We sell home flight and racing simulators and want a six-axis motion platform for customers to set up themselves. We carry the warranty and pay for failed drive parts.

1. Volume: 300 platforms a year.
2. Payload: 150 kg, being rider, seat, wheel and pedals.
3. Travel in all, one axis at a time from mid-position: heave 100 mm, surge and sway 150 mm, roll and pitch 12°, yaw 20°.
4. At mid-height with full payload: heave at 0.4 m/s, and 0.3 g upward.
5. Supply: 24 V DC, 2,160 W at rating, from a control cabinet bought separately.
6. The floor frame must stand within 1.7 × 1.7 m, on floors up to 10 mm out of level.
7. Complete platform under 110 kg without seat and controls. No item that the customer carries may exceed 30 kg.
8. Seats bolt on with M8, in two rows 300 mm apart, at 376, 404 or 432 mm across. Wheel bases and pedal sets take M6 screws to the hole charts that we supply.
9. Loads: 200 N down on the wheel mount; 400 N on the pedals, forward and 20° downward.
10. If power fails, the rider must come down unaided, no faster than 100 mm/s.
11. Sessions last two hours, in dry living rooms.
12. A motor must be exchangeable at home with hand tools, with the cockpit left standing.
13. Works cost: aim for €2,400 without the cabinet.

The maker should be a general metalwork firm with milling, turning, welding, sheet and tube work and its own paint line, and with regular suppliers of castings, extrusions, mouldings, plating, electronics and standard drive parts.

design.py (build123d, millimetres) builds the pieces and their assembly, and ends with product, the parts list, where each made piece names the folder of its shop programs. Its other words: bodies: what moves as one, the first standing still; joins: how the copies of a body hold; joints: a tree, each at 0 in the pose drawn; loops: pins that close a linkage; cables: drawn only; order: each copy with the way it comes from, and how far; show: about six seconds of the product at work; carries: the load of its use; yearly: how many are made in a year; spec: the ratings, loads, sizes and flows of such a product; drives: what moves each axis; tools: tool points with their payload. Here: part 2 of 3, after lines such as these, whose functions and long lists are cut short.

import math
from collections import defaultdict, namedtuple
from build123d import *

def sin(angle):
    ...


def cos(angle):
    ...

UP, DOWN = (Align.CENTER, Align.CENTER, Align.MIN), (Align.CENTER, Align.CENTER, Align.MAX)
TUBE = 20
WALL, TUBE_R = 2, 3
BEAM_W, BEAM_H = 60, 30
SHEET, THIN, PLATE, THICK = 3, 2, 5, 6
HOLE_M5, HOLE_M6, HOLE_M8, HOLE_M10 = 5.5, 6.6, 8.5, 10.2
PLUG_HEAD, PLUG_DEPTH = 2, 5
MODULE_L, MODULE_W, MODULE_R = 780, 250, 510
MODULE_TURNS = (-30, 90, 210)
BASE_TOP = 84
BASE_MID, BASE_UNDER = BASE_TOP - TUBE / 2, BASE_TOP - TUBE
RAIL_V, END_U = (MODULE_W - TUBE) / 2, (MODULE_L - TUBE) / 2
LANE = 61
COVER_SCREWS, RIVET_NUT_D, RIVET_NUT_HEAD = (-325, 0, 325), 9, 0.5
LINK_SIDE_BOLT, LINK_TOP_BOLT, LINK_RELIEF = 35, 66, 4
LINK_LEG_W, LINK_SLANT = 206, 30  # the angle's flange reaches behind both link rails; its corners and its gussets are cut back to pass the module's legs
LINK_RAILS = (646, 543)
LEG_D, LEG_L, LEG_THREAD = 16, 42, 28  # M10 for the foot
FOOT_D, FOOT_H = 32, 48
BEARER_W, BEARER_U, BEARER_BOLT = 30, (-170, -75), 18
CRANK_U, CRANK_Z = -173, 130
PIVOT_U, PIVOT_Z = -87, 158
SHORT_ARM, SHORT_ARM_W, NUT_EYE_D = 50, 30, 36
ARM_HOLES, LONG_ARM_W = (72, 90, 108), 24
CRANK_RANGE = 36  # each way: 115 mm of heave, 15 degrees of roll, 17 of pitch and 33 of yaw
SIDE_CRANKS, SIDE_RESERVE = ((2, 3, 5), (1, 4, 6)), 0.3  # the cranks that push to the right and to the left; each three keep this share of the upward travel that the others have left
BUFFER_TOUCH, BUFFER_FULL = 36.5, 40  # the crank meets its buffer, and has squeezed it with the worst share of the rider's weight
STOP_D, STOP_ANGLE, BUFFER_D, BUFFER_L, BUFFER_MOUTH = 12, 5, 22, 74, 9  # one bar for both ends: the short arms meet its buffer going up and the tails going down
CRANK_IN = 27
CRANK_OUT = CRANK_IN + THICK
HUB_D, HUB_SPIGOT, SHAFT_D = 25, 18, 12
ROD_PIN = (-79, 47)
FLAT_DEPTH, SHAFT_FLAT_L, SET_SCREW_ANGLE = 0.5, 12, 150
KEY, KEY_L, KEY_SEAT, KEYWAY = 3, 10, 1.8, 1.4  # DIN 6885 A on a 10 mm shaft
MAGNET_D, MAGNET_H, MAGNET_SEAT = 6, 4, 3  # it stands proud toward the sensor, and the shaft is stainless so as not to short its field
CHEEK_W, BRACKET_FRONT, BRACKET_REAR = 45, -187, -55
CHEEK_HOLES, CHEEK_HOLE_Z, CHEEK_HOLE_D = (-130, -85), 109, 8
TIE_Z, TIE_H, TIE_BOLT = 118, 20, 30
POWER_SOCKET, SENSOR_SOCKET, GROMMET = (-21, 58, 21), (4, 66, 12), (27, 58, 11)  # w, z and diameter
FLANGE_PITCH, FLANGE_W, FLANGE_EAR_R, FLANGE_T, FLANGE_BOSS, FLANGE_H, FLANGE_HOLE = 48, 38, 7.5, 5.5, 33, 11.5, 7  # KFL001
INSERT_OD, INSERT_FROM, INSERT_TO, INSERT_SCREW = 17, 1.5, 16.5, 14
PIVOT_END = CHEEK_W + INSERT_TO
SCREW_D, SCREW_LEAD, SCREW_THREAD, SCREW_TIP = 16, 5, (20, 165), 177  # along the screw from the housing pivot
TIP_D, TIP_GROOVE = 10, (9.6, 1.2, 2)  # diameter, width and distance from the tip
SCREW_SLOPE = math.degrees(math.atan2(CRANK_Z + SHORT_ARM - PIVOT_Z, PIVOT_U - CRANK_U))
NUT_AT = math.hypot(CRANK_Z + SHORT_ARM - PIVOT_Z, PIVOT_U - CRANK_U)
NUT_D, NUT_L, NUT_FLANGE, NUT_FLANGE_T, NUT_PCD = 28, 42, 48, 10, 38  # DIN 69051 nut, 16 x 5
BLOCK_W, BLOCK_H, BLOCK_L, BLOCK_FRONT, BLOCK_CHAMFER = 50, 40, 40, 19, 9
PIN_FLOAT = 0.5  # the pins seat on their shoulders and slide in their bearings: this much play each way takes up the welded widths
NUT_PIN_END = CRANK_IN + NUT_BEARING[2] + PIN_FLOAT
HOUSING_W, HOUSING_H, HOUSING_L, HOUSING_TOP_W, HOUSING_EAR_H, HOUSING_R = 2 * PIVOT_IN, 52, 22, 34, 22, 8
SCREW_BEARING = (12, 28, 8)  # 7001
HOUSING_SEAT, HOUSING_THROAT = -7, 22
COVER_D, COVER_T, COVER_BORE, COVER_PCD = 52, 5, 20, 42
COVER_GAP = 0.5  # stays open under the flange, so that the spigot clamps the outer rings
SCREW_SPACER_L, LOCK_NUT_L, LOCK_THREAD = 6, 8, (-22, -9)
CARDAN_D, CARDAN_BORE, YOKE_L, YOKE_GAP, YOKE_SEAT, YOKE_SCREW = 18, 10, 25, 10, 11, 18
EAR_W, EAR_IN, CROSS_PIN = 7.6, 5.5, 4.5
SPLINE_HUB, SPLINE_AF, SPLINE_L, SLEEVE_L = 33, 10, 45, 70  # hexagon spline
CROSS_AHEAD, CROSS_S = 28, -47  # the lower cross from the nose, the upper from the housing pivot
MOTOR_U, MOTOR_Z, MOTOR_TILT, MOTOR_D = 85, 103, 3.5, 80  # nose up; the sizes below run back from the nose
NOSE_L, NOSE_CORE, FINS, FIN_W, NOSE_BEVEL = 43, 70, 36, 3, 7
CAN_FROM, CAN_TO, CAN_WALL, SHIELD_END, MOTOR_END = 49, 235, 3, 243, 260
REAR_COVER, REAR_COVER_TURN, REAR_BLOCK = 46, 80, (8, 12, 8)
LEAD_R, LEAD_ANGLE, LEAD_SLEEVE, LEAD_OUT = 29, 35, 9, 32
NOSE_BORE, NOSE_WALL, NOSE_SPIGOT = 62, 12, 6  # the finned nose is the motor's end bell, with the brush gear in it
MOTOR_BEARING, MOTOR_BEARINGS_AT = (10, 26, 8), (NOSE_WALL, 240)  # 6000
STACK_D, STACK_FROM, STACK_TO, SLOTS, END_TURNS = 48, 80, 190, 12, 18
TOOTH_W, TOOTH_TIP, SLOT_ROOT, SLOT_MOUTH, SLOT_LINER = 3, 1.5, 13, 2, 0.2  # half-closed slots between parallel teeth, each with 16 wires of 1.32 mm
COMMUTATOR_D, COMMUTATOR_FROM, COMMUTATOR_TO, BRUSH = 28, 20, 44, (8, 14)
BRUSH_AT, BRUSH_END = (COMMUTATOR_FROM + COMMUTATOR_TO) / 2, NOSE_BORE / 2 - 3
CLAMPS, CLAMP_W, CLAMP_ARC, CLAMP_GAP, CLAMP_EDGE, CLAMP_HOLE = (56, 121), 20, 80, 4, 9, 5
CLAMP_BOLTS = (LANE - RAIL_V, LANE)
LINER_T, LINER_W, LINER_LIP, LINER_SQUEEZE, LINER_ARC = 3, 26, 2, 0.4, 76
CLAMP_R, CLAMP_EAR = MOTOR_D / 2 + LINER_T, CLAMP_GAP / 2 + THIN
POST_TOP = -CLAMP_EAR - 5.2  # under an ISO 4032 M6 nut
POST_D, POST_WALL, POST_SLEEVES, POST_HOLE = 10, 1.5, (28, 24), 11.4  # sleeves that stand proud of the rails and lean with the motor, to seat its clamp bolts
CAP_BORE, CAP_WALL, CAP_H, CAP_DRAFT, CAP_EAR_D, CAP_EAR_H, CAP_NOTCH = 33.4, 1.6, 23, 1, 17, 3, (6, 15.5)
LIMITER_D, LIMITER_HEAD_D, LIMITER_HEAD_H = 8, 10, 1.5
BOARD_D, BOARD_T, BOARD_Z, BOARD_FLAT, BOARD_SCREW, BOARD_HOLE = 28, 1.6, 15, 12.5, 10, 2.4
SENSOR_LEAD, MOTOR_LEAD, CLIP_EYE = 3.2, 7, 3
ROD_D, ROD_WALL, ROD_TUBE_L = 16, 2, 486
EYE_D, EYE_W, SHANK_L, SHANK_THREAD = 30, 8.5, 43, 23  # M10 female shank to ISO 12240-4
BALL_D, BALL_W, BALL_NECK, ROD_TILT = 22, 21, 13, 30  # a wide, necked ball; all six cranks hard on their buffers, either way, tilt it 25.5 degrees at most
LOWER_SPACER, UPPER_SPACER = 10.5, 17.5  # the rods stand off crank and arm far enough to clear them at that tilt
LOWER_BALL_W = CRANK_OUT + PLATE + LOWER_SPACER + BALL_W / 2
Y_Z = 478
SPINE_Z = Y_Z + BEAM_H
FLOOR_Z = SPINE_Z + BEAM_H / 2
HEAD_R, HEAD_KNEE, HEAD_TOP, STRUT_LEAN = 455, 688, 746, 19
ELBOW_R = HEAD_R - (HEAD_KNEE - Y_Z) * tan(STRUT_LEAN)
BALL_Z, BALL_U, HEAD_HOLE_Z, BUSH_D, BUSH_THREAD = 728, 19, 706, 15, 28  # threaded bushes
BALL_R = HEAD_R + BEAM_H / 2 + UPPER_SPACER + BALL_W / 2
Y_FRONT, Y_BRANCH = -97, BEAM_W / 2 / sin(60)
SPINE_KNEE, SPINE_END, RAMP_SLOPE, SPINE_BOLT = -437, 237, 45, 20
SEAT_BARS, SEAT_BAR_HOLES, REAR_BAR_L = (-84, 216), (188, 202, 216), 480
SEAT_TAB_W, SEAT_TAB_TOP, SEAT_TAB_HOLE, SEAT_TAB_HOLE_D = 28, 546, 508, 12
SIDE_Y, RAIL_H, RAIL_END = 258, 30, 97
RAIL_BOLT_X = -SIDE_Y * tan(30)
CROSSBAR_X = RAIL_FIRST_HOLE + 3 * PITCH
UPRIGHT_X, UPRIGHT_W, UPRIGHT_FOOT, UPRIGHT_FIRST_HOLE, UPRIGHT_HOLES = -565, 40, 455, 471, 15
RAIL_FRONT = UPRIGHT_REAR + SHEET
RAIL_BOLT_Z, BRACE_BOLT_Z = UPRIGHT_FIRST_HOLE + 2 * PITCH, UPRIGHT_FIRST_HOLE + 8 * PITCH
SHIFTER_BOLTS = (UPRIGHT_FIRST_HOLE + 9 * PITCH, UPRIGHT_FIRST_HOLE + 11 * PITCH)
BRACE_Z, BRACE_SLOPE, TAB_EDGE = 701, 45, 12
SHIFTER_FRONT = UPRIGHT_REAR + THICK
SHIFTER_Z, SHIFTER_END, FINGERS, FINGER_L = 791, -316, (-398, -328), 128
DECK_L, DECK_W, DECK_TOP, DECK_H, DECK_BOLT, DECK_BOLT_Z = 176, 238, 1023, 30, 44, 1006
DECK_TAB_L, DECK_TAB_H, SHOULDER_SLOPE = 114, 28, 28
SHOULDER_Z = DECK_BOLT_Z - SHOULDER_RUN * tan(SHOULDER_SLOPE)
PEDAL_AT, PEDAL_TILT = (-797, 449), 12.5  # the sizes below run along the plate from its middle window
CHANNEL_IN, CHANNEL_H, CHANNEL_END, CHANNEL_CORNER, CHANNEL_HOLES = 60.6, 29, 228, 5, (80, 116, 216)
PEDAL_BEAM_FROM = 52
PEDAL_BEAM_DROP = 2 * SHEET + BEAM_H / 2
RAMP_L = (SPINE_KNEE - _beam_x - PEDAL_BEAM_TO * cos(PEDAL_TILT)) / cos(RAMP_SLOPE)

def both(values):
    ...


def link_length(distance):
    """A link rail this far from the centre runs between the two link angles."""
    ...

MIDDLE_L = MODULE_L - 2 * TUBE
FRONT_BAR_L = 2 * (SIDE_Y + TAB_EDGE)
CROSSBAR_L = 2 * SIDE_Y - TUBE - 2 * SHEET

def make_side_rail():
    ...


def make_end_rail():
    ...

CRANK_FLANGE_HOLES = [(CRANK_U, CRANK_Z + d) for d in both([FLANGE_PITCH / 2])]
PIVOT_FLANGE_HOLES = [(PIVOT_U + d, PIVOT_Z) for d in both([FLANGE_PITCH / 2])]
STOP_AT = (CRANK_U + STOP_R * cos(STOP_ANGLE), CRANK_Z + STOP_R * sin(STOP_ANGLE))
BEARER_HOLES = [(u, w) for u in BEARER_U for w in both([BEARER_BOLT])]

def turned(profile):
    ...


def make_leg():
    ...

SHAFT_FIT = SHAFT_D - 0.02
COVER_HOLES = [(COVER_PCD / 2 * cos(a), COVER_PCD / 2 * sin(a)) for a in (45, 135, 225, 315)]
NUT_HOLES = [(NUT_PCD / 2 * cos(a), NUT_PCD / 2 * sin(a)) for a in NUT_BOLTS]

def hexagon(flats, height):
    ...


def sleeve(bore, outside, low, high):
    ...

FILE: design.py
def make_stop_buffer():
    """A C-section about the Z axis, open toward +X."""
    with BuildPart() as part:
        with BuildSketch():
            Circle(BUFFER_D / 2)
            Circle(STOP_D / 2 + 0.1, mode=Mode.SUBTRACT)
            Rectangle(BUFFER_D, BUFFER_MOUTH, align=(Align.MIN, Align.CENTER), mode=Mode.SUBTRACT)
        extrude(amount=BUFFER_L / 2, both=True)
    return part.part


def make_rivet_nut():
    r = RIVET_NUT_D / 2
    return turned([(3, RIVET_NUT_HEAD), (r + 0.75, RIVET_NUT_HEAD), (r + 0.75, 0), (r, 0), (r, -11), (3, -11)])


def make_limiter():
    r, head, top = LIMITER_D / 2 + 0.04, LIMITER_HEAD_D / 2, CAP_EAR_H + LIMITER_HEAD_H
    return turned([(3.2, 0), (r - 0.3, 0), (r, 0.5), (r, CAP_EAR_H), (head, CAP_EAR_H), (head, top), (3.2, top)])


def make_cable_clip():
    """Its stem goes down from z = 0 into a cheek; the lead runs along X."""
    r = CHEEK_HOLE_D / 2 + 0.04
    stem = turned([(0, -THICK - 1), (r - 1, -THICK - 1), (r, -THICK), (r, 0), (r + 1.5, 0), (r + 1.5, 0.8), (0, 0.8)])
    with BuildPart() as part:
        add(stem)
        Box(5, 7, 2 * CLIP_EYE - 0.3, align=UP)
        with Locations((0, 0, CLIP_EYE)):
            Cylinder(SENSOR_LEAD / 2 + 0.1, 12, rotation=(0, 90, 0), mode=Mode.SUBTRACT)
    return part.part


def make_key():
    """It lies along X on the floor of its seat, z = 0."""
    with BuildPart() as part:
        with BuildSketch():
            SlotOverall(KEY_L, KEY)
        extrude(amount=KEY)
    return part.part


KEY_FLOOR = CARDAN_BORE / 2 - KEY_SEAT


def key_seat(z):
    """Where the key lies in a 10 mm shaft end: opposite the set screw's flat."""
    return Plane((-KEY_FLOOR, 0, z), x_dir=(0, 0, 1), z_dir=(-1, 0, 0))


def make_levelling_foot():
    r = FOOT_D / 2
    return turned([(0, 0), (r - 1, 0), (r, 1), (r, 4), (r - 4, 7), (7, 10), (7, 12), (5, 12), (5, FOOT_H - 0.6), (4.4, FOOT_H), (0, FOOT_H)])


def make_tube_plug(w, h):
    # Its ribs are drawn pressed flat to the tube's bore
    with BuildPart() as part:
        with BuildSketch():
            RectangleRounded(w, h, TUBE_R)
        extrude(amount=PLUG_HEAD)
        chamfer(part.edges().group_by(Axis.Z)[-1], 0.6)
        with BuildSketch():
            RectangleRounded(w - 2 * WALL, h - 2 * WALL, TUBE_R - WALL)
            Rectangle(w - 4 * WALL, h - 4 * WALL, mode=Mode.SUBTRACT)
        extrude(amount=-PLUG_DEPTH)
    return part.part


def make_flange_housing():
    with BuildPart() as part:
        with BuildSketch():
            ear, r = FLANGE_EAR_R, FLANGE_W / 2
            lean = math.degrees(math.acos((r - ear) / (FLANGE_PITCH / 2)))
            quarter = [(FLANGE_PITCH / 2 + ear * cos(lean), ear * sin(lean)), (r * cos(lean), r * sin(lean))]
            half = quarter + [(-x, y) for x, y in quarter[::-1]]
            Polygon(*half, *[(x, -y) for x, y in half[::-1]], align=None)
            Circle(r)
            with GridLocations(FLANGE_PITCH, 0, 2, 1):
                Circle(ear)
                Circle(FLANGE_HOLE / 2, mode=Mode.SUBTRACT)
        extrude(amount=FLANGE_T)
        Cylinder(FLANGE_BOSS / 2, FLANGE_H, align=UP)
        chamfer(part.edges().sort_by(Axis.Z)[-1], 0.8)
        Hole(26 / 2)
    return part.part


def make_flange_seal():
    """The insert's outer ring, balls and seals."""
    r = INSERT_OD / 2 + 0.2
    return turned([(r, 1), (13, 1), (13, FLANGE_H - 1), (r, FLANGE_H - 1), *ball_row(r)])


def ball_row(r):
    """The insert's balls and their track, drawn as a ridge in a groove"""
    return [(r, FLANGE_H / 2 + 1.8), (r - 1, FLANGE_H / 2 + 0.8), (r - 1, FLANGE_H / 2 - 0.8), (r, FLANGE_H / 2 - 1.8)]


def make_flange_insert():
    """The inner ring; the set screw in its collar lies toward +X."""
    bore, r = SHAFT_D / 2, INSERT_OD / 2
    blank = turned([(r, INSERT_FROM), (bore + 0.3, INSERT_FROM), (bore, INSERT_FROM + 0.3), (bore, INSERT_TO - 0.3), (bore + 0.3, INSERT_TO), (r, INSERT_TO), *ball_row(r)])
    with BuildPart() as part:
        add(blank)
        with Locations(Plane((r, 0, INSERT_SCREW), z_dir=(1, 0, 0))):
            Hole(4 / 2, r)
    return part.part


def make_ball_screw():
    r, (start, end), seat = SCREW_D / 2, SCREW_THREAD, HOUSING_SEAT + 2 * SCREW_BEARING[2]
    drive, journal, tail = CARDAN_BORE / 2 - 0.01, SCREW_BEARING[0] / 2, CROSS_S + YOKE_SEAT + 0.5
    t, root, last = TIP_D / 2, TIP_GROOVE[0] / 2, SCREW_TIP - TIP_GROOVE[2]
    tip = [(t, end), (t, last - TIP_GROOVE[1]), (root, last - TIP_GROOVE[1]), (root, last), (t, last), (t, SCREW_TIP - 0.8), (t - 0.8, SCREW_TIP), (0, SCREW_TIP)]
    # The ball track is drawn as rings
    grooves = [point for k in range(int((end - start) / SCREW_LEAD)) for z in [start + (k + 0.5) * SCREW_LEAD] for point in ((r, z - 1.6), (r - 1.3, z - 0.6), (r - 1.3, z + 0.6), (r, z + 1.6))]
    blank = turned([(0, tail), (drive - 0.5, tail), (drive, tail + 0.5), (drive, LOCK_THREAD[0]), (journal, LOCK_THREAD[0]), (journal, seat), (r, seat), *grooves, (r, end), *tip])
    with BuildPart() as part:
        add(blank)
        with Locations((CARDAN_BORE / 2 - FLAT_DEPTH, 0, tail)):
            Box(2, CARDAN_BORE, 11, align=(Align.MIN, Align.CENTER, Align.MIN), mode=Mode.SUBTRACT)
        with BuildSketch(key_seat(CROSS_S + YOKE_SCREW)):
            SlotOverall(KEY_L, KEY)
        extrude(amount=KEY, mode=Mode.SUBTRACT)
    return part.part


def make_ball_nut():
    """The flange bears at z = 0."""
    with BuildPart() as part:
        with BuildSketch():
            Circle(NUT_FLANGE / 2)
            Rectangle(NUT_FLANGE, BLOCK_H, mode=Mode.INTERSECT)
            with Locations(*NUT_HOLES):
                Circle(HOLE_M5 / 2, mode=Mode.SUBTRACT)
        extrude(amount=NUT_FLANGE_T)
        Cylinder(NUT_D / 2 - 0.01, NUT_L - NUT_FLANGE_T, align=DOWN)
        Hole(SCREW_D / 2 + 0.05)
        for side in (-1, 1):
            way = Vector(side * cos(22.5), sin(22.5), 0)
            with Locations(Plane(way * NUT_FLANGE / 2 + (0, 0, NUT_FLANGE_T / 2), z_dir=way)):
                Hole(2, 6)
            with Locations(Plane((0, side * BLOCK_H / 2, NUT_FLANGE_T / 2), z_dir=(0, side, 0))):
                Hole(1.5, 4)
    return part.part


def make_lock_nut():
    with BuildPart() as part:
        with BuildSketch():
            Rectangle(19, 19)
            Circle(11.5, mode=Mode.INTERSECT)
            Circle(SCREW_BEARING[0] / 2, mode=Mode.SUBTRACT)
        extrude(amount=LOCK_NUT_L - 1)
        with BuildSketch(Plane.XY.offset(LOCK_NUT_L - 1)):
            Circle(8.5)
            Circle(SCREW_BEARING[0] / 2, mode=Mode.SUBTRACT)
        extrude(amount=1)
    return part.part


def yoke(length):
    """A fork about the cross at the origin: its pin lies along X, its hub runs up Z."""
    with BuildPart() as part:
        with BuildSketch(Plane.YZ):
            Circle(EAR_W / 2)
            Rectangle(EAR_W, YOKE_GAP, align=(Align.CENTER, Align.MIN))
            Circle(CROSS_PIN / 2 + 0.02, mode=Mode.SUBTRACT)
        extrude(amount=CARDAN_D / 2, both=True)
        Box(2 * EAR_IN, CARDAN_D, 2 * YOKE_GAP, mode=Mode.SUBTRACT)
        Cylinder(CARDAN_D / 2, 2 * YOKE_GAP, mode=Mode.INTERSECT)
        with Locations((0, 0, YOKE_GAP)):
            Cylinder(CARDAN_D / 2, length - YOKE_GAP, align=UP)
        chamfer(part.edges().sort_by(Axis.Z)[-1], 0.6)
    return part.part


def make_end_yoke():
    blank = yoke(YOKE_L)
    with BuildPart() as part:
        add(blank)
        with Locations((0, 0, YOKE_SEAT)):
            Cylinder(CARDAN_BORE / 2, YOKE_L, align=UP, mode=Mode.SUBTRACT)
            Box(CARDAN_BORE / 2 + KEYWAY, KEY, YOKE_L, align=(Align.MAX, Align.CENTER, Align.MIN), mode=Mode.SUBTRACT)
        with Locations(Plane((CARDAN_D / 2, 0, YOKE_SCREW), z_dir=(1, 0, 0))):
            Hole(4 / 2, CARDAN_D / 2)
    return part.part


def make_sleeve_yoke():
    blank = yoke(SLEEVE_L)
    with BuildPart() as part:
        add(blank)
        with BuildSketch(Plane.XY.offset(SLEEVE_L)):
            RegularPolygon(SPLINE_AF / 2 + 0.04, 6, major_radius=False)
        extrude(amount=-SPLINE_L - 1, mode=Mode.SUBTRACT)
    return part.part


def make_spline_yoke():
    blank = yoke(SPLINE_HUB)
    with BuildPart() as part:
        add(blank)
        with BuildSketch(Plane.XY.offset(SPLINE_HUB)):
            RegularPolygon(SPLINE_AF / 2, 6, major_radius=False)
        extrude(amount=SPLINE_L)
    return part.part


def make_cardan_cross():
    with BuildPart() as part:
        Box(2 * EAR_IN - 0.1, 2 * EAR_IN - 0.1, 7)
        chamfer(part.edges().filter_by(Axis.Z), 2)
        Cylinder(CROSS_PIN / 2, CARDAN_D - 0.6, rotation=(90, 0, 0))
        Cylinder(CROSS_PIN / 2, CARDAN_D - 0.6, rotation=(0, 90, 0))
    return part.part


# The motor's pieces share one origin: the nose's face at z = 0, the shaft along +Z, the lead at +X.
def make_front_shield():
    """The finned nose, with the front bearing's seat and two brush boxes."""
    r, core, bore, seat = MOTOR_D / 2, NOSE_CORE / 2, NOSE_BORE / 2, MOTOR_BEARING[1] / 2
    floor, back = NOSE_WALL - MOTOR_BEARING[2], CAN_FROM + NOSE_SPIGOT
    drum = turned([(8.5, 0), (core - 1, 0), (r, -NOSE_BEVEL), (r, -CAN_FROM), (r - CAN_WALL, -CAN_FROM), (r - CAN_WALL, -back), (bore, -back), (bore, -NOSE_WALL), (seat, -NOSE_WALL), (seat, -floor), (8.5, -floor)])
    with BuildPart() as part:
        add(drum)
        with BuildSketch():
            with PolarLocations(core, FINS):
                Rectangle(r, math.pi * MOTOR_D / FINS - FIN_W, align=(Align.MIN, Align.CENTER))
        extrude(amount=-NOSE_L, mode=Mode.SUBTRACT)
        with Locations(*[(0, y, -NOSE_WALL) for y in both([bore - 6])]):
            Box(BRUSH[0] + 4, 16, COMMUTATOR_TO - NOSE_WALL, align=DOWN)
        with Locations((0, 0, -BRUSH_AT)):
            Box(BRUSH[0], 2 * BRUSH_END, BRUSH[1], mode=Mode.SUBTRACT)
        with Locations((LEAD_R, 0)):
            Hole(LEAD_SLEEVE / 2, NOSE_WALL + 2)
    return part.part


def make_lead_sleeve():
    """Moulded on the motor's lead."""
    with BuildPart() as part:
        with Locations((LEAD_R, 0, LEAD_OUT)):
            Cylinder(LEAD_SLEEVE / 2, LEAD_OUT + NOSE_WALL + 2, align=DOWN)
    return part.part


def make_motor_can():
    return sleeve(MOTOR_D - 2 * CAN_WALL, MOTOR_D, -CAN_TO, -CAN_FROM)


def make_motor_magnet():
    inner, outer = STACK_D / 2 + 0.6, MOTOR_D / 2 - CAN_WALL
    with BuildPart() as part:
        with BuildSketch(Plane.XZ.rotated((0, 0, -65))):
            with Locations(((inner + outer) / 2, -(STACK_FROM + STACK_TO) / 2)):
                Rectangle(outer - inner, STACK_TO - STACK_FROM + 10)
        revolve(axis=Axis.Z, revolution_arc=130)
    return part.part


def make_rear_shield():
    r, seat, floor = MOTOR_D / 2, MOTOR_BEARING[1] / 2, MOTOR_BEARINGS_AT[1]
    mouth = floor - MOTOR_BEARING[2]
    return turned([(0, -SHIELD_END), (r - 2, -SHIELD_END), (r, 2 - SHIELD_END), (r, -CAN_TO), (r - CAN_WALL, -CAN_TO), (r - CAN_WALL, -mouth), (seat, -mouth), (seat, -floor), (8.5, -floor), (8.5, -floor - 1), (0, -floor - 1)])


def make_motor_brush():
    with BuildPart() as part:
        with Locations((BRUSH_END, 0, -BRUSH_AT)):
            Box(BRUSH_END - COMMUTATOR_D / 2 + 2, *BRUSH, align=(Align.MAX, Align.CENTER, Align.CENTER))
        Cylinder(COMMUTATOR_D / 2 + 0.05, 2 * MOTOR_END, mode=Mode.SUBTRACT)
    return part.part


def make_terminal_cover():
    with BuildPart() as part:
        with BuildSketch(Plane.XY.offset(-SHIELD_END)):
            RectangleRounded(REAR_COVER, REAR_COVER, 6)
        extrude(amount=SHIELD_END - MOTOR_END)
        fillet(part.edges().group_by(Axis.Z)[0], 2)
        with Locations((REAR_COVER / 2, 0, -SHIELD_END)):
            Box(*REAR_BLOCK, align=(Align.MIN, Align.CENTER, Align.MAX))
        with BuildSketch(Plane.XY.offset(-SHIELD_END)):
            RectangleRounded(REAR_COVER - 4, REAR_COVER - 4, 4)
        extrude(amount=SHIELD_END - MOTOR_END + 2, mode=Mode.SUBTRACT)
    return part.part


def armature_slots(inset=0):
    """The room between the teeth, under their tips."""
    with BuildSketch() as slots:
        Circle(STACK_D / 2 - TOOTH_TIP - inset)
        Circle(SLOT_ROOT + inset, mode=Mode.SUBTRACT)
        with PolarLocations(SLOT_ROOT, SLOTS, start_angle=180 / SLOTS):
            Rectangle(STACK_D / 2, TOOTH_W + 2 * inset, mode=Mode.SUBTRACT)
    return slots.sketch


def make_armature():
    """Shaft and laminated stack; the shaft's end has a flat toward +X and a key seat opposite."""
    (front, end), stack, r = MOTOR_BEARINGS_AT, STACK_D / 2, CARDAN_BORE / 2
    rear, tip = end - MOTOR_BEARING[2], CROSS_AHEAD - YOKE_SEAT - 0.5
    blank = turned([(0, tip), (r - 0.5, tip), (r - 0.01, tip - 0.5), (r - 0.01, 0), (r, 0), (r, -front), (6, -front), (6, -STACK_FROM), (stack, -STACK_FROM), (stack, -STACK_TO), (6, -STACK_TO), (6, -rear), (r, -rear), (r, -end), (0, -end)])
    slots = armature_slots()
    with BuildPart() as part:
        add(blank)
        with BuildSketch(Plane.XY.offset(-STACK_FROM)):
            add(slots)
            with PolarLocations(stack, SLOTS):
                Rectangle(3 * TOOTH_TIP, SLOT_MOUTH)
        extrude(amount=STACK_FROM - STACK_TO, mode=Mode.SUBTRACT)
        with Locations((r - FLAT_DEPTH, 0, tip)):
            Box(2, CARDAN_BORE, 11, align=(Align.MIN, Align.CENTER, Align.MAX), mode=Mode.SUBTRACT)
        with BuildSketch(key_seat(CROSS_AHEAD - YOKE_SCREW)):
            SlotOverall(KEY_L, KEY)
        extrude(amount=KEY, mode=Mode.SUBTRACT)
    return part.part


def make_winding():
    """Slot conductors, end turns and commutator."""
    r, c, slots = STACK_D / 2 - TOOTH_TIP, COMMUTATOR_D / 2, armature_slots(SLOT_LINER)
    front = turned([(6, -STACK_FROM), (r, -STACK_FROM), (r, END_TURNS - STACK_FROM), (c - 3, -COMMUTATOR_TO - 6), (c, -COMMUTATOR_TO), (c, -COMMUTATOR_FROM), (6, -COMMUTATOR_FROM)])
    rear = turned([(10, -STACK_TO), (r, -STACK_TO), (r, 8 - STACK_TO - END_TURNS), (r - 8, -STACK_TO - END_TURNS), (10, -STACK_TO - END_TURNS)])
    with BuildPart() as part:
        with BuildSketch(Plane.XY.offset(-STACK_FROM)):
            add(slots)
        extrude(amount=STACK_FROM - STACK_TO)
        add([front, rear])
    return part.part


def make_clamp_liner():
    """Rubber channel in a clamp half, about the Y axis and below it."""
    inner, lip, band, w, arc = MOTOR_D / 2 - LINER_SQUEEZE, CLAMP_R + LINER_LIP, CLAMP_W / 2, LINER_W / 2, LINER_ARC
    with BuildPart() as part:
        with BuildSketch(Plane((0, 0, 0), x_dir=(sin(arc), 0, -cos(arc)), z_dir=(cos(arc), 0, sin(arc)))):
            with BuildLine():
                Polyline((inner, -w), (lip, -w), (lip, -band), (CLAMP_R, -band), (CLAMP_R, band), (lip, band), (lip, w), (inner, w), close=True)
            make_face()
        revolve(axis=Axis.Y, revolution_arc=2 * arc)
    return part.part


def make_rod_eye():
    """The ball's bore lies along Z and the shank along X."""
    root, floor = BALL_D / 2 + 1, SHANK_L - SHANK_THREAD
    with BuildPart() as part:
        with BuildSketch(Plane.XY):
            with BuildLine():
                Polyline((root, 0), (root, EYE_W / 2 - 0.2), (floor, 7.5), (SHANK_L - 10, 7.5), (SHANK_L - 8, 9.5), (SHANK_L, 9.5), (SHANK_L, 5), (floor, 5), (floor, 0), close=True)
            make_face()
        revolve(axis=Axis.X)
        Box(2 * SHANK_L, 20, 17, mode=Mode.INTERSECT)
        Cylinder(EYE_D / 2, EYE_W)
        Sphere(BALL_D / 2 + 0.02, mode=Mode.SUBTRACT)
    return part.part


def make_rod_ball():
    with BuildPart() as part:
        Sphere(BALL_D / 2)
        Cylinder(BALL_NECK / 2, BALL_W)
        Hole(10.02 / 2)
    return part.part


def make_socket(d, poles):
    """A keyed circular panel socket; its flange bears at z = 0."""
    r = d / 2
    blank = turned([(0, -13), (r - 2, -13), (r - 2, -9), (r, -9), (r, 0), (r + 1.5, 0), (r + 1.5, 1.5), (r, 1.5), (r, 8), (r - 1.5, 8), (r - 1.5, 0), (0, 0)])
    with BuildPart() as part:
        add(blank)
        with PolarLocations(r / 2.6, poles, start_angle=90 if poles == 2 else 0):
            Cylinder(d / 16, 6.5, align=UP)
        with Locations((1.5 - r, 0, 0)):
            Cylinder(0.9, 7, align=UP)
    return part.part


def make_socket_nut(d):
    blank = hexagon(d + 3, 3)
    with BuildPart() as part:
        add(blank)
        Hole(d / 2)
    return part.part


def make_grommet():
    r, t = GROMMET[2] / 2 + 0.15, THIN / 2
    return turned([(3.6, -t - 1.5), (r + 1, -t - 1.5), (r + 1, -t), (r, -t), (r, t), (r + 1, t), (r + 1, t + 1.5), (3.6, t + 1.5)])


# ================================================================ where each copy goes, and in which order
# Welds are MIG. Nuts are self-locking or jammed; set screws, pivot pins and screws in tapped metal go in with medium thread-locker.
# Bolts that cross a tube go through plain holes, at 6 N m (M8) or 3 N m (M6), which the walls bear; the rod bolts take 25 N m.
# The housing cover's four M5 screws take 2 N m, crosswise, so that its flange stays flat and clear of the housing.
X, Y, Z = Vector(1, 0, 0), Vector(0, 1, 0), Vector(0, 0, 1)


class Frame:
    """Origin and axes of a sub-assembly. A mirrored one takes the same pieces, most being symmetric about their own XZ plane."""

    def __init__(self, origin=(0, 0, 0), x=X, y=Y, z=Z):
        self.origin, self.x, self.y, self.z = Vector(origin), x, y, z

    def way(self, v):
        v = Vector(v)
        return self.x * v.X + self.y * v.Y + self.z * v.Z

    def point(self, p):
        return self.origin + self.way(p)

    def axis(self, v):
        return self.way(v) * round(self.x.cross(self.y).dot(self.z))

    def sub(self, p=(0, 0, 0), x=X, z=Z):
        return Frame(self.point(p), self.way(x), self.way(z.cross(x)), self.way(z))

    def at(self, p, z=Z, x=None):
        x = x if x is not None else Y if abs(z.X) > 0.5 else X
        return Location(Plane(self.point(p), x_dir=self.way(x), z_dir=self.way(z)))


def heading(angle):
    return Vector(cos(angle), sin(angle), 0)


def rising(angle):
    return Vector(cos(angle), 0, sin(angle))


def listed(v):
    return [round(c, 5) for c in v]


PLACES, BODIES = defaultdict(list), defaultdict(list, base=[])
JOINS, JOINTS, LOOPS, DRIVES, CABLES = [], [], [], [], []


def place(piece, location, body):
    PLACES[piece].append(location)
    BODIES[body].append(f"{piece}-{len(PLACES[piece])}")
    return BODIES[body][-1]


def join(kind, first, *others):
    JOINS.extend([first, other, kind] for other in others)


def joint(name, kind, on, moves, at, axis, **more):
    JOINTS.append({"name": name, "type": kind, "on": on, "moves": moves, "at": listed(at), "axis": listed(axis), **more})


class Bench:
    """A group of pieces that is built aside, step by step. Ways are given in the frame that it works in."""

    def __init__(self, name, frame, body):
        self.name, self.frame, self.body, self.steps = name, frame, body, []

    def on(self, frame, body=None):
        """The same group, seen from another frame."""
        other = Bench(self.name, frame, body or self.body)
        other.steps = self.steps
        return other

    def step(self, names, way=None, travel=40, path=None):
        how = {"path": [listed(self.frame.way(v)) for v in path]} if path else {"from": listed(self.frame.way(way)), "travel": travel} if way is not None else {}
        self.steps.append({"put": list(names), **how})

    def lay(self, piece, p, z=Z, x=None, body=None):
        return place(piece, self.frame.at(p, z, x), body or self.body)

    def fit(self, piece, p, z=Z, x=None, way=None, travel=40):
        """One copy, brought in against way; the group's first piece has none."""
        name = self.lay(piece, p, z, x)
        self.step([name], (z if way is None else way) if self.steps else None, travel)
        return name

    def each(self, piece, points, z, x=None, way=None, travel=20):
        names = [self.lay(piece, p, z, x) for p in points]
        self.step(names, z if way is None else way, travel)
        return names

    def take(self, group, way=None, travel=60, path=None):
        self.steps.append({"group": group.name, "steps": group.steps})
        self.step(["@" + group.name], way, travel, path)

    def bolt(self, screw, nut, points, z, grip, x=None):
        """Bolts whose heads bear at these points and look along z, with nuts on the far side of the grip."""
        self.each(screw, points, z, x, travel=int(screw.rpartition("x")[2]) + 2)
        self.each(nut, [Vector(p) - z * grip for p in points], -z, x, travel=14)

    def bearing(self, name, p, z, outer_body, inner_body, way=None, travel=25):
        outer, inner = self.lay(name + " outer ring", p, z, body=outer_body), self.lay(name + " inner ring", p, z, body=inner_body)
        if way is not None:
            self.step([outer, inner], way, travel)
        return outer, inner

    def plug(self, piece, tube_name, p, z, x):
        join("press", self.fit(piece, p, z, x, travel=10), tube_name)


def motor_bed(lane):
    """From the middle of the motor's nose, X back along the motor."""
    return lane.sub((MOTOR_U, 0, MOTOR_Z), rising(-MOTOR_TILT), rising(90 - MOTOR_TILT))


def module_frame(k, frame):
    """The welded frame of a module, with its feet."""
    weld = Bench(f"module frame {k}", frame, "base")
    middle = weld.fit("Middle rail", (-MIDDLE_L / 2, 0, BASE_MID), Y, X)
    ends = [weld.fit("End rail", (s * END_U, -RAIL_V, BASE_MID), X * -s, Y, X * s) for s in (1, -1)]
    join("weld", middle, *ends)
    sides = []
    for s in (1, -1):
        half = weld.on(frame.sub(x=X * s))
        sides.append(half.fit("Side rail", (-END_U, -RAIL_V, BASE_MID), Y, X, -Y))
        join("weld", sides[-1], *ends)
        for bearer in half.each("Bearer", [(u, -LANE, BASE_TOP - THICK / 2) for u in BEARER_U], X, Y, Z):
            join("weld", bearer, middle, sides[-1])
        bed = weld.on(motor_bed(half.frame.sub((0, -LANE, 0))))
        for back, length in zip(CLAMPS, POST_SLEEVES):
            for rail, post in zip((sides[-1], middle), bed.each(f"Crush sleeve {POST_D}x{length}", [(back, w, POST_TOP - length) for w in CLAMP_BOLTS], Z, travel=30)):
                join("weld", rail, post)
    corners = [(s, t) for s in (1, -1) for t in (1, -1)]
    for (s, t), leg in zip(corners, weld.each("Leg", [(s * END_U, -t * RAIL_V, BASE_UNDER - LEG_L) for s, t in corners], Z, way=-Z)):
        join("weld", leg, ends[s < 0], sides[t < 0])
    for s, side in zip((-1, 1), sides):
        join("crimp", side, *weld.each("Rivet nut", [(u, s * MODULE_W / 2, BASE_MID) for u in COVER_SCREWS], Y * s))
        weld.each("Hex bolt M6x12", [(u, s * (MODULE_W / 2 + RIVET_NUT_HEAD), BASE_MID) for u in COVER_SCREWS], Y * s)
    for n, (s, t) in enumerate(corners):
        foot = Bench(f"foot {k}.{n + 1}", frame, "base")
        foot.fit("Levelling foot", (s * END_U, -t * RAIL_V, 0))
        foot.fit("Nut M10", (s * END_U, -t * RAIL_V, BASE_UNDER - LEG_L), -Z, way=Z)
        weld.take(foot, -Z, 30)
    return weld


def crank_group(n, lane):
    crank = Bench(f"crank {n}", lane.sub((CRANK_U, 0, CRANK_Z)), f"crank {n}")
    w = CRANK_IN + THICK / 2
    hub = crank.fit("Crank hub", (0, 0, 0), Y, rising(SET_SCREW_ANGLE))
    plates = [crank.fit(piece, (0, s * w, 0), Z, X, Y * s) for piece, s in (("Crank lever", 1), ("Crank arm", -1))]
    join("weld", hub, *plates)
    join("weld", crank.fit("Crank rib", (-HUB_D / 2, CRANK_IN, 0), -Y, -X, -X), hub, plates[0])
    for s, plate in zip((1, -1), plates):
        outer, _ = crank.bearing("Nut bearing", (0, s * CRANK_IN, SHORT_ARM), Y * s, crank.body, f"nut {n}", Y * s, 10)
        join("press", outer, plate)
    lug = Bench(f"rod plate {n}", crank.frame, crank.body)
    join("weld", lug.fit("Rod plate", (0, CRANK_OUT + PLATE / 2, 0), Z, X), lug.fit("Lower rod spacer", (ROD_PIN[0], CRANK_OUT + PLATE, ROD_PIN[1]), Y, travel=10))
    crank.take(lug, Y, 20)
    crank.bolt("Hex bolt M8x20", "Lock nut M8", [(-r, CRANK_IN, 0) for r in ARM_HOLES[::2]], -Y, THICK + PLATE)
    return crank


def screw_group(n, screw_frame):
    """Ball screw, nut block and bearing housing; the frame's Z runs along the screw and its X across the lane."""
    housing, screw, nut = (f"{part} {n}" for part in ("housing", "screw", "nut"))
    width, face = SCREW_BEARING[2], HOUSING_L / 2 + COVER_GAP
    box = Bench(f"screw housing {n}", screw_frame, housing)
    box.fit("Screw housing", (0, 0, 0))
    for k in range(2):
        box.bearing("Screw bearing", (0, 0, HOUSING_SEAT + k * width), Z, housing, screw, Z)
    box.fit("Housing cover", (0, 0, face))
    box.bolt("Screw M5x35", "Lock nut M5", [(x, y, face + COVER_T) for x, y in COVER_HOLES], Z, COVER_T + COVER_GAP + HOUSING_L)
    unit = Bench(f"screw unit {n}", screw_frame, screw)
    unit.step([unit.lay("Ball screw", (0, 0, 0), Z, Y), unit.lay("Ball nut", (0, 0, NUT_AT + BLOCK_FRONT), body=nut)])
    on_nut = unit.on(screw_frame, nut)
    on_nut.fit("Nut block", (0, 0, NUT_AT), Z, X * screw_frame.axis(Z).dot(screw_frame.z), -Z, 150)
    on_nut.each("Screw M5x20", [(x, y, NUT_AT + BLOCK_FRONT + NUT_FLANGE_T) for x, y in NUT_HOLES], Z, travel=22)
    unit.take(box, -Z, 60)
    unit.fit("Screw spacer", (0, 0, HOUSING_SEAT), -Z)
    unit.fit("Bearing lock nut", (0, 0, HOUSING_SEAT - SCREW_SPACER_L - LOCK_NUT_L), Z, X, -Z)
    unit.fit("Key", (0, -KEY_FLOOR, CROSS_S + YOKE_SCREW), -Y, Z, travel=6)
    return unit


def motor_group(n, lane):
    rotor, o = f"rotor {n}", (0, 0, 0)
    drive = Bench(f"motor {n}", motor_bed(lane).sub(x=Vector(0, cos(LEAD_ANGLE), sin(LEAD_ANGLE)), z=-X), "base")
    shaft = drive.on(motor_bed(lane).sub(x=Z, z=-X), rotor)
    can, armature = drive.lay("Motor can", o), shaft.lay("Motor armature", o)
    motor = [can, armature, shaft.lay("Motor winding", o), drive.lay("Motor front shield", o), drive.lay("Motor lead sleeve", o), drive.lay("Motor rear shield", o), drive.lay("Motor terminal cover", o, Z, heading(REAR_COVER_TURN))]
    for s in (1, -1):
        motor += [drive.lay("Motor magnet", o, Z, Y * s), drive.lay("Motor brush", o, Z, Y * s)]
    for at in MOTOR_BEARINGS_AT:
        motor += drive.bearing("Motor bearing", (0, 0, -at), Z, "base", rotor)
    drive.step(motor)
    shaft.fit("Key", (-KEY_FLOOR, 0, CROSS_AHEAD - YOKE_SCREW), -X, Z, travel=6)
    return drive, can, armature


def sensor_group(n, lane):
    sensor = Bench(f"sensor {n}", lane.sub((CRANK_U, CHEEK_W + FLANGE_T, CRANK_Z), Z, Y), "base")
    join("press", sensor.fit("Sensor cap", (0, 0, 0)), sensor.fit("Limiter", (FLANGE_PITCH / 2, 0, 0)))
    sensor.fit("Sensor board", (0, 0, BOARD_Z + BOARD_T), -Z, Y)
    sensor.each("Board screw", [(x, 0, BOARD_Z) for x in both([BOARD_SCREW])], -Z)
    return sensor


def socket_group(n, lane):
    panel, face = Bench(f"socket plate {n}", lane, "base"), BRACKET_REAR + THIN
    panel.fit("Socket plate", (face - THIN / 2, 0, 0), Z, Y)
    for name, (w, z, _) in (("Motor socket", POWER_SOCKET), ("Sensor socket", SENSOR_SOCKET)):
        panel.fit(name, (face, w, z), X, Z)
        panel.fit(name + " nut", (BRACKET_REAR, w, z), -X, Y)
    panel.fit("Grommet", (face - THIN / 2, *GROMMET[:2]), X)
    return panel


def lay_cables(lane):
    # Motor lead and sensor lead, each to its socket under the bracket
    def through(*points):
        return [["base", listed(lane.point(p)), listed(lane.way(Vector(way).normalized()))] for p, way in points]

    nose = motor_bed(Frame())
    lead = nose.point((-LEAD_OUT, LEAD_R * cos(LEAD_ANGLE), LEAD_R * sin(LEAD_ANGLE)))
    (gw, gz, _), (pw, pz, _), (sw, sz, _) = GROMMET, POWER_SOCKET, SENSOR_SOCKET
    back, bend = BRACKET_REAR + THIN - 13, (gw - pw) / 2
    CABLES.append({"d": MOTOR_LEAD, "finish": "black rubber", "through": through(
        (lead, -nose.x), ((8, gw, (lead.Z + gz) / 2), (-1, 0, -1.8)), ((-37, gw, gz), -X), ((back - 6, gw, gz), -X), ((back - 6 - bend, gw - bend, gz), -Y), ((back - 6, pw, pz), X), ((back, pw, pz), X))})
    w, clip, gap = CHEEK_W + FLANGE_T + BOARD_Z - 2, CHEEK_HOLES[0], CHEEK_W + CLIP_EYE
    CABLES.append({"d": SENSOR_LEAD, "finish": "black rubber", "through": through(
        ((CRANK_U + BOARD_FLAT, w, CRANK_Z), X), ((CRANK_U + 21, w, CRANK_Z), X), ((clip, gap, CHEEK_HOLE_Z + 4), -Z), ((clip, gap, BASE_TOP + 4), -Z),
        ((clip, gap, BASE_TOP - 4), -Z), ((clip + 4, gap - 16, sz), (0.4, -1, 0)), ((back - 26, sw, sz), X), ((back, sw, sz), X))})


def nut_turn(crank):
    """How far the nut has turned on its screw, in degrees, with the crank at this angle."""
    reach = math.hypot(CRANK_U + SHORT_ARM * sin(crank) - PIVOT_U, CRANK_Z + SHORT_ARM * cos(crank) - PIVOT_Z)
    return round(360 * (reach - NUT_AT) / SCREW_LEAD)

def mechanism(n, lane, module):
    """Bracket, crank, ball screw and Cardan shaft of one drive."""
    crank, housing, screw, nut, rotor = (f"{part} {n}" for part in ("crank", "housing", "screw", "nut", "rotor"))
    along, normal = rising(180 - SCREW_SLOPE), rising(90 - SCREW_SLOPE)
    pivot, centre = Vector(PIVOT_U, 0, PIVOT_Z), Vector(CRANK_U, 0, CRANK_Z)
    eye = pivot + along * NUT_AT
    bench = module.on(lane, "base")

    bracket = Bench(f"bracket {n}", lane, "base")
    floor = bracket.fit("Bracket floor", (0, 0, BASE_TOP + THICK / 2), Y, X)
    tie = bracket.lay("Bracket tie", (BRACKET_REAR - THICK / 2, 0, TIE_Z), Z, Y)
    cheeks = [bracket.fit("Bracket cheek", (0, s * (CHEEK_W - THICK / 2), 0), Z, X, Y * s) for s in (-1, 1)]
    bracket.step([tie], X)
    stop = bracket.fit("Stop bar", (STOP_AT[0], 0, STOP_AT[1]), Y, travel=100)
    for cheek in cheeks:
        join("weld", cheek, floor, tie, stop)
    bench.take(bracket, Z)
    join("glue", bench.fit("Stop buffer", (STOP_AT[0], 0, STOP_AT[1]), Y, X, -X, 20), stop)
    join("press", bench.fit("Cable clip", (CHEEK_HOLES[0], CHEEK_W, CHEEK_HOLE_Z), Y, Z, travel=10), cheeks[1])
    bench.each("Screw M6x12", [(u, w, BASE_TOP + THICK) for u, w in BEARER_HOLES], Z)
    bench.take(socket_group(n, lane), X, 20)
    bench.each("Screw M6x8", [(BRACKET_REAR + THIN, w, TIE_Z) for w in both([TIE_BOLT])], X)
    for s in (-1, 1):
        for at, x, body in ((centre, Z, crank), (pivot, X, housing)):
            p = at + Y * s * CHEEK_W
            bench.step([bench.lay("Flange bearing housing", p, Y * s, x), bench.lay("Flange bearing seal", p, Y * s, x), bench.lay("Flange bearing insert", p, Y * s, Z, body)], Y * s, 12)
        bench.each("Screw M6x12", [(u, s * (CHEEK_W + FLANGE_T), z) for u, z in PIVOT_FLANGE_HOLES + CRANK_FLANGE_HOLES[: 2 if s < 0 else 1]], Y * s, travel=14)

    def lock_inserts(at, body):
        bench.on(lane, body).each("Set screw M4x4", [at + Vector(0, w, SHAFT_FIT / 2 + 4) for w in both([CHEEK_W + INSERT_SCREW])], Z, travel=10)

    on_crank = bench.on(lane, crank)
    bench.take(crank_group(n, lane), Z, 100)
    shaft = Bench(f"crank shaft {n}", lane, crank)
    join("glue", shaft.fit("Crank shaft", centre - Y * PIVOT_END, -Y, rising(SET_SCREW_ANGLE)), shaft.fit("Sensor magnet", centre + Y * (PIVOT_END - MAGNET_SEAT), Y))
    bench.take(shaft, -Y, 130)
    lock_inserts(centre, crank)
    on_crank.fit("Set screw M6x8", centre + rising(SET_SCREW_ANGLE) * (SHAFT_D / 2 - FLAT_DEPTH + 8), rising(SET_SCREW_ANGLE), Y, travel=10)
    bench.take(sensor_group(n, lane), Y, 12)
    bench.fit("Screw M6x16", centre + Vector(0, CHEEK_W + FLANGE_T + CAP_EAR_H + LIMITER_HEAD_H, FLANGE_PITCH / 2), Y, travel=18)

    on_nut = bench.on(lane, nut)
    bench.take(screw_group(n, lane.sub(pivot, -Y, along)), normal, 80)
    for s in (-1, 1):
        bench.on(lane, housing).fit("Housing pin", pivot + Y * s * (PIVOT_END + PIN_FLOAT), Y * s, travel=50)
        on_nut.fit("Nut pin", eye + Y * s * NUT_PIN_END, Y * s, travel=24)
    lock_inserts(pivot, housing)

    bed = motor_bed(Frame())
    low, high = bed.point((-CROSS_AHEAD, 0, 0)), pivot + along * CROSS_S
    span = (high - low).normalized()
    lower, sleeve_body, spline, upper = (f"{part} {n}" for part in ("lower cross", "sleeve", "spline", "upper cross"))
    bench.step([bench.lay("Cardan end yoke", low, bed.x, bed.z, rotor), bench.lay("Cardan cross", low, bed.x, bed.z, lower), bench.lay("Cardan sleeve yoke", low, span, Y, sleeve_body),
                bench.lay("Cardan spline yoke", high, -span, Y, spline), bench.lay("Cardan cross", high, along, normal, upper), bench.lay("Cardan end yoke", high, along, normal, screw)], -along, 16)
    bench.on(lane, screw).fit("Set screw M4x4", high + along * YOKE_SCREW + normal * (CARDAN_BORE / 2 - FLAT_DEPTH + 4), normal, along, travel=10)

    joint(crank, "hinge", "base", crank, lane.point(centre), lane.axis(Y), range=[-CRANK_RANGE, CRANK_RANGE])
    joint(housing, "hinge", "base", housing, lane.point(pivot), lane.axis(Y))
    joint(screw, "hinge", housing, screw, lane.point(pivot), lane.way(along))
    joint(nut, "screw", screw, nut, lane.point(eye), lane.way(along), pitch=SCREW_LEAD, range=[nut_turn(BUFFER_FULL), nut_turn(-BUFFER_FULL)])
    LOOPS.extend({"between": [crank, nut], "at": listed(lane.point(eye + Y * w)), "axis": listed(lane.axis(Y))} for w in both([CRANK_IN + THICK / 2]))
    joint(rotor, "hinge", "base", rotor, lane.point(bed.point((NOSE_WALL - MOTOR_BEARING[2] / 2, 0, 0))), lane.way(-bed.x))
    joint(lower, "hinge", rotor, lower, lane.point(low), lane.way(bed.z))
    joint(sleeve_body, "hinge", lower, sleeve_body, lane.point(low), lane.way(Y))
    joint(spline, "slide", sleeve_body, spline, lane.point(low + span * (SLEEVE_L - 20)), lane.way(span), range=[-3, 5])
    joint(upper, "hinge", spline, upper, lane.point(high), lane.way(Y))
    LOOPS.extend({"between": [upper, screw], "at": listed(lane.point(high + normal * r)), "axis": listed(lane.way(normal))} for r in both([(EAR_IN + CARDAN_D / 2) / 2]))
    lay_cables(lane)


def motor_mount(n, lane, module):
    bench = module.on(motor_bed(lane), "base")

    def clamp_half(name, back, up):
        half = Bench(f"{name} {n} at {back}", bench.frame, "base")
        join("glue", half.fit("Motor clamp", (back, 0, 0), up, Y), half.fit("Clamp liner", (back, 0, 0), up, Y))
        bench.take(half, Z, 60)

    for back, length in zip(CLAMPS, POST_SLEEVES):
        bench.bolt("Hex bolt M6x55", "Nut M6", [(back, w, POST_TOP - length) for w in CLAMP_BOLTS], -Z, length)
        clamp_half("saddle", back, Z)
    drive, can, armature = motor_group(n, lane)
    bench.take(drive, path=[X * 15, Z * 100])
    bench.on(bench.frame, f"rotor {n}").fit("Set screw M4x4", (YOKE_SCREW - CROSS_AHEAD, 0, CARDAN_BORE / 2 - FLAT_DEPTH + 4), travel=10)
    for back in CLAMPS:
        clamp_half("strap", back, -Z)
    bench.each("Lock nut M6", [(back, w, CLAMP_EAR) for back in CLAMPS for w in CLAMP_BOLTS], Z, travel=25)
    # Rated at mid-stroke. The nut's lever shortens to 37 mm at the bottom and 46 at the top, for 40 and 49 N m
    DRIVES.append({"joint": f"crank {n}", "by": [can, armature], "rated": CRANK_RATED, "peak": CRANK_PEAK, "speed": CRANK_SPEED, "brake": False})


def link_group(k, frame):
    """The frame's X points out from the centre, across the link."""
    link = Bench(f"link {k}", frame, "base")
    rails = []
    for piece, r in zip(("Outer link", "Inner link"), LINK_RAILS):
        rails.append(link.lay(piece, (r, link_length(r) / 2, BASE_MID), -X, -Y))
    link.step(rails[:1])
    for s in (1, -1):
        out = heading(-s * 30)
        seat = heading(s * 60) * MODULE_R + out * MODULE_L / 2 + Z * BASE_UNDER
        angle, under = link.fit("Link angle", seat, Z, out, Y * s), link.on(frame.sub(seat, out))
        gussets = [under.lay("Leg gusset", (-TUBE / 2, -t * LINK_LEG_W / 2, -SHEET - TUBE / 2), -X, Y * t) for t in (1, -1)]
        link.step(gussets, -Z)
        join("weld", angle, *rails, *gussets)
    link.step(rails[1:], Z)
    return link


def y_frame():
    weld = Bench("Y frame", Frame(), "cockpit")
    slant = rising(90 - STRUT_LEAN)
    rear = None
    for piece, angle, start in (("Rear beam", 0, Y_FRONT), ("Left beam", 240, Y_BRANCH), ("Right beam", 120, Y_BRANCH)):
        arm = weld.on(Frame().sub(x=heading(angle)))
        beam = arm.fit(piece, (start, 0, Y_Z), way=X)
        if rear:
            join("weld", rear, beam)
        rear = rear or beam
        strut = arm.fit("Arm strut", (ELBOW_R, 0, Y_Z), rising(180 - STRUT_LEAN), slant, slant)
        head = arm.fit("Arm head", (HEAD_R, 0, HEAD_KNEE), -X, Z, Z)
        join("weld", strut, beam, head)
        join("weld", head, *arm.each("Arm bush", [(HEAD_R + BEAM_H / 2, u, BALL_Z) for u in both([BALL_U])], X, travel=35))
        join("weld", head, arm.fit("Arm cap", (HEAD_R, 0, HEAD_TOP - SHEET / 2), X, Y, Z))
    weld.plug("Plug 60x30", rear, (Y_FRONT, 0, Y_Z), -X, Y)
    return weld


def rod_ends(lane, module):
    """Centres of the lower and the upper ball."""
    lower = lane.point((CRANK_U + ROD_PIN[0], LOWER_BALL_W, CRANK_Z + ROD_PIN[1]))
    side = math.copysign(1, (lower - module.origin).dot(module.x))
    return lower, module.point((side * BALL_U, MODULE_R - BALL_R, BALL_Z))


def push_rod(n, lane, module, bench):
    rod, crank = f"rod {n}", f"crank {n}"
    lower, upper = rod_ends(lane, module)
    line, out = (upper - lower).normalized(), -module.y
    square = (out - line * out.dot(line)).normalized()
    group, middle = Bench(f"push rod {n}", Frame(), rod), (lower + upper) / 2
    tube_name = group.fit("Rod tube", middle, line, -square)
    for s in (-1, 1):
        join("weld", tube_name, group.fit("Rod stud", middle + line * s * ROD_TUBE_L / 2, line * s, square))
    for s, centre, body in ((-1, lower, crank), (1, upper, "cockpit")):
        group.fit("Jam nut M10", centre - line * s * SHANK_L, line * -s, square, line * s)
        group.step([group.lay("Rod end eye", centre, square, line * -s), group.lay("Rod end ball", centre, out, Z, body)], line * s, 30)
    on_crank, on_arm = bench.on(lane, crank), bench.on(Frame(), "cockpit")
    pin = Vector(CRANK_U + ROD_PIN[0], 0, CRANK_Z + ROD_PIN[1])
    bench.take(group, line.cross(square) * math.copysign(1, line.cross(square).Z), 30)
    on_crank.bolt("Screw M10x50", "Lock nut M10", [pin + Y * (LOWER_BALL_W + BALL_W / 2)], Y, BALL_W + LOWER_SPACER + PLATE)
    on_arm.fit("Screw M10x45", upper + out * BALL_W / 2, out, Z, travel=50)
    joint(rod, "ball", crank, rod, lower, out, range={"tilt": [-ROD_TILT, ROD_TILT], "lean": [-ROD_TILT, ROD_TILT], "turn": [-70, 70]})
    if n == 1:
        joint("cockpit", "ball", rod, "cockpit", upper, out, range={"tilt": [-ROD_TILT, ROD_TILT], "lean": [-ROD_TILT, ROD_TILT], "turn": [-30, 30]})
    else:
        LOOPS.append({"between": [rod, "cockpit"], "type": "ball", "at": listed(upper), "axis": listed(out)})


def cockpit(bench):
    """Everything that is bolted on to the Y frame."""
    pedals = Frame().sub((PEDAL_AT[0], 0, PEDAL_AT[1]), rising(-PEDAL_TILT), rising(90 - PEDAL_TILT))
    keel = Bench("spine", Frame(), "cockpit")
    spine = keel.fit("Spine", (SPINE_KNEE, 0, SPINE_Z))
    ramp = keel.fit("Ramp", Vector(SPINE_KNEE, 0, SPINE_Z) - rising(RAMP_SLOPE) * RAMP_L, rising(90 + RAMP_SLOPE), rising(RAMP_SLOPE), -X)
    beam = keel.on(pedals).fit("Pedal beam", (PEDAL_BEAM_FROM, 0, -PEDAL_BEAM_DROP), way=-X)
    join("weld", ramp, spine, beam)
    keel.plug("Plug 60x30", spine, (SPINE_END, 0, SPINE_Z), X, Y)
    keel.on(pedals).plug("Plug 60x30", beam, (PEDAL_BEAM_FROM, 0, -PEDAL_BEAM_DROP), -X, Y)
    bench.take(keel, Z)

    sides = {"left": Frame(y=-Y), "right": Frame()}
    for name, side in sides.items():
        frame = Bench(f"{name} rail", side, "cockpit")
        rail = frame.fit("Cockpit rail", (RAIL_FRONT, SIDE_Y, SPINE_Z))
        brace = frame.fit("Brace", (RAIL_FRONT, SIDE_Y, BRACE_Z), rising(90 - BRACE_SLOPE), rising(-BRACE_SLOPE), Z)
        join("weld", rail, brace, frame.fit("Rail tab", (RAIL_FRONT - SHEET / 2, SIDE_Y, RAIL_BOLT_Z), Z, Y, -X))
        join("weld", brace, frame.fit("Brace tab", (RAIL_FRONT - SHEET / 2, SIDE_Y, BRACE_BOLT_Z), Z, Y, -X))
        frame.plug("Plug 20x30", rail, (RAIL_END - PLUG_HEAD, SIDE_Y, SPINE_Z), X, Y)
        bench.take(frame, Z)
    bench.bolt("Screw M8x70", "Lock nut M8", [(RAIL_BOLT_X, y, FLOOR_Z) for y in both([SIDE_Y])], Z, RAIL_H + BEAM_H)

    top = FLOOR_Z + TUBE
    front, rear = Bench("front seat bar", Frame(), "cockpit"), Bench("rear seat bar", Frame(), "cockpit")
    front_bar = front.fit("Front seat bar", (SEAT_BARS[0], -FRONT_BAR_L / 2, top - TUBE / 2), Z, Y)
    rear_bar = rear.fit("Rear seat bar", (SEAT_BARS[1], -REAR_BAR_L / 2, top - TUBE / 2), Z, Y)
    cross = Bench("crossbar", Frame(), "cockpit")
    crossbar = cross.fit("Crossbar", (CROSSBAR_X, -CROSSBAR_L / 2, FLOOR_Z + RAIL_H / 2), Z, Y)
    for s in (-1, 1):
        front.plug("Plug 20x20", front_bar, (SEAT_BARS[0], s * FRONT_BAR_L / 2, top - TUBE / 2), Y * s, X)
        join("weld", rear_bar, rear.fit("Seat tab", (SEAT_BARS[1], s * (REAR_BAR_L + SHEET) / 2, SEAT_TAB_HOLE), Z, X, Y * s))
        join("weld", crossbar, cross.fit("Crossbar tab", (CROSSBAR_X, s * (CROSSBAR_L + SHEET) / 2, SPINE_Z), Z, X, Y * s))
    for group in (front, rear, cross):
        bench.take(group, Z, 90)
    bench.bolt("Screw M8x90", "Lock nut M8", [(x, y, top) for x in SEAT_BARS for y in both([SPINE_BOLT])], Z, TUBE + 2 * BEAM_H)
    bench.bolt("Screw M8x60", "Lock nut M8", [(SEAT_BARS[0], y, top) for y in both([SIDE_Y])], Z, TUBE + RAIL_H)
    bench.bolt("Screw M8x70", "Lock nut M8", [(CROSSBAR_X, y, FLOOR_Z + RAIL_H) for y in both([SPINE_BOLT])], Z, RAIL_H + BEAM_H)

    face, slope = UPRIGHT_X - UPRIGHT_W / 2, Vector(0, -cos(SHOULDER_SLOPE), sin(SHOULDER_SLOPE))
    for name, side in sides.items():
        post, here = Bench(f"{name} upright", side, "cockpit"), bench.on(side)
        here.bolt("Screw M8x35", "Lock nut M8", [(CROSSBAR_X, SIDE_Y + TUBE / 2, SPINE_Z)], Y, TUBE + SHEET)
        upright = post.fit("Upright", (UPRIGHT_X, SIDE_Y, UPRIGHT_FOOT + PLUG_HEAD), -Y, Z)
        shoulder = post.fit("Shoulder", (UPRIGHT_X, SIDE_Y, SHOULDER_Z), X.cross(slope), slope, Z)
        join("weld", shoulder, upright, post.fit("Deck tab", (UPRIGHT_X, (DECK_W + SHEET) / 2, DECK_BOLT_Z), Z, X, -Y))
        post.plug("Plug 40x20", upright, (UPRIGHT_X, SIDE_Y, UPRIGHT_FOOT + PLUG_HEAD), -Z, X)
        here.take(post, -X)
        here.bolt("Screw M8x55", "Lock nut M8", [(face, SIDE_Y, z) for z in (RAIL_BOLT_Z, BRACE_BOLT_Z)], -X, UPRIGHT_W + SHEET)

    shifter = Bench("shifter bracket", Frame(), "cockpit")
    arm = shifter.fit("Shifter arm", (SHIFTER_FRONT, SIDE_Y, SHIFTER_Z))
    join("weld", arm, shifter.fit("Shifter tab", (SHIFTER_FRONT - THICK / 2, SIDE_Y, SHIFTER_Z), Z, Y, -X))
    fingers = shifter.each("Shifter finger", [(x, SIDE_Y + TUBE / 2, SHIFTER_Z) for x in FINGERS], Z, Y, Y)
    join("weld", arm, *fingers)
    shifter.plug("Plug 20x20", arm, (SHIFTER_END - PLUG_HEAD, SIDE_Y, SHIFTER_Z), X, Y)
    for x, finger in zip(FINGERS, fingers):
        shifter.plug("Plug 20x20", finger, (x, SIDE_Y + TUBE / 2 + FINGER_L, SHIFTER_Z), Y, X)
    bench.take(shifter, X)
    bench.bolt("Screw M8x60", "Lock nut M8", [(face, SIDE_Y, z) for z in SHIFTER_BOLTS], -X, UPRIGHT_W + THICK)

    bench.fit("Wheel deck", (UPRIGHT_X, 0, DECK_TOP))
    for side in sides.values():
        bench.on(side).bolt("Screw M8x16", "Lock nut M8", [(UPRIGHT_X + x, DECK_W / 2 + SHEET, DECK_BOLT_Z) for x in both([DECK_BOLT])], Y, 2 * SHEET)

    tray, here = Bench("pedal tray", pedals, "cockpit"), bench.on(pedals)
    join("weld", tray.fit("Pedal channel", (0, 0, -SHEET)), tray.fit("Pedal plate", (0, 0, -SHEET / 2), Y, X, Z))
    here.take(tray, Z - X * 0.2, 40)
    here.bolt("Screw M8x80", "Lock nut M8", [(s, -CHANNEL_IN / 2 - SHEET, -PEDAL_BEAM_DROP) for s in CHANNEL_HOLES[::2]], -Y, CHANNEL_IN + 2 * SHEET)


# Motor: 24 V, 300 W, 0.95 N m at 15 A and 3000 rpm; its driver limits it to 30 A, 1.9 N m. It turns the screw directly, which is 90% efficient.
# With its rotor of 4.3 kg cm2 and the full payload, the cockpit heaves at 0.5 m/s, and at 0.4 g up and 0.7 g down.
MOTOR_RATED, MOTOR_PEAK, MOTOR_RPM, EFFICIENCY = 0.95, 1.9, 3000, 0.9
CRANK_RATIO = 2 * math.pi * SHORT_ARM * cos(SCREW_SLOPE) / SCREW_LEAD
CRANK_RATED, CRANK_PEAK = (math.floor(torque * CRANK_RATIO * EFFICIENCY) for torque in (MOTOR_RATED, MOTOR_PEAK))
CRANK_SPEED = math.floor(6 * MOTOR_RPM / CRANK_RATIO)

# The right-hand module is the mirror image of the other two.
MODULES = [Frame(heading(a - 90) * MODULE_R, heading(a) * hand, heading(a + 90)) for a, hand in zip(MODULE_TURNS, (1, 1, -1))]
LEGS = [(module.sub((0, -s * LANE, 0), X * s), module) for module in MODULES for s in (1, -1)]


def build():
    floor = Bench("platform", Frame(), "base")
    benches = []
    for k, module in enumerate(MODULES):
        benches.append(module_frame(k + 1, module))
        for stage in (mechanism, motor_mount):
            for n in (2 * k + 1, 2 * k + 2):
                stage(n, LEGS[n - 1][0], benches[k])
        floor.take(benches[k], Z if k else None, 100)
    for k, angle in enumerate((180, 300, 60)):
        floor.take(link_group(k + 1, Frame().sub(x=heading(angle))), path=[Z * -26, heading(angle) * 250])
    for module in MODULES:
        for s in (1, -1):
            end = floor.on(module.sub(x=X * s))
            end.bolt("Screw M6x30", "Lock nut M6", [(-END_U, v, BASE_TOP) for v in both([LINK_TOP_BOLT])], Z, TUBE + SHEET)
            end.bolt("Hex bolt M8x35", "Lock nut M8", [(TUBE - MODULE_L / 2, -LINK_SIDE_BOLT, BASE_MID)], X, TUBE + SHEET, Y)
    # The Y frame rests on a trestle until its six rods are bolted on
    floor.take(y_frame(), Z)
    for n, (lane, module) in enumerate(LEGS):
        push_rod(n + 1, lane, module, floor)
    cockpit(floor.on(Frame(), "cockpit"))
    return floor.steps


ORDER = build()


def cranks(surge=0, sway=0, heave=0, roll=0, pitch=0, yaw=0):
    """The six crank angles that put the cockpit in this pose, about the middle of the upper rod ends."""
    angles, middle = {}, Z * BALL_Z
    for n, (lane, module) in enumerate(LEGS):
        lower, upper = rod_ends(lane, module)
        moved = (upper - middle).rotate(Axis.X, roll).rotate(Axis.Y, pitch).rotate(Axis.Z, yaw) + middle + Vector(-surge, sway, heave)
        reach = moved - lane.point((CRANK_U, LOWER_BALL_W, CRANK_Z))
        ahead, above, radius = -reach.dot(lane.x), reach.Z, math.hypot(*ROD_PIN)
        share = (reach.length**2 + radius**2 - (upper - lower).length ** 2) / (2 * radius * math.hypot(ahead, above))
        angles[f"crank {n + 1}"] = round(math.degrees(math.atan2(above, ahead) - math.acos(share) - math.atan2(ROD_PIN[1], -ROD_PIN[0])), 1)
    spare = [sum(CRANK_RANGE - angles[f"crank {n}"] for n in side) for side in SIDE_CRANKS]
    if min(spare) < SIDE_RESERVE * max(spare):
        raise ValueError("unpowered, the cockpit could sink from this pose on to a front rod")
    return angles


def copies(piece, shape):
    return [location * shape for location in PLACES[piece]]


if __name__ == "__main__":
    assembly = Compound(children=[
        *copies("End rail", make_end_rail()),  # End rail
        *copies("Side rail", make_side_rail()),  # Side rail
        *copies("Leg", make_leg()),  # Leg
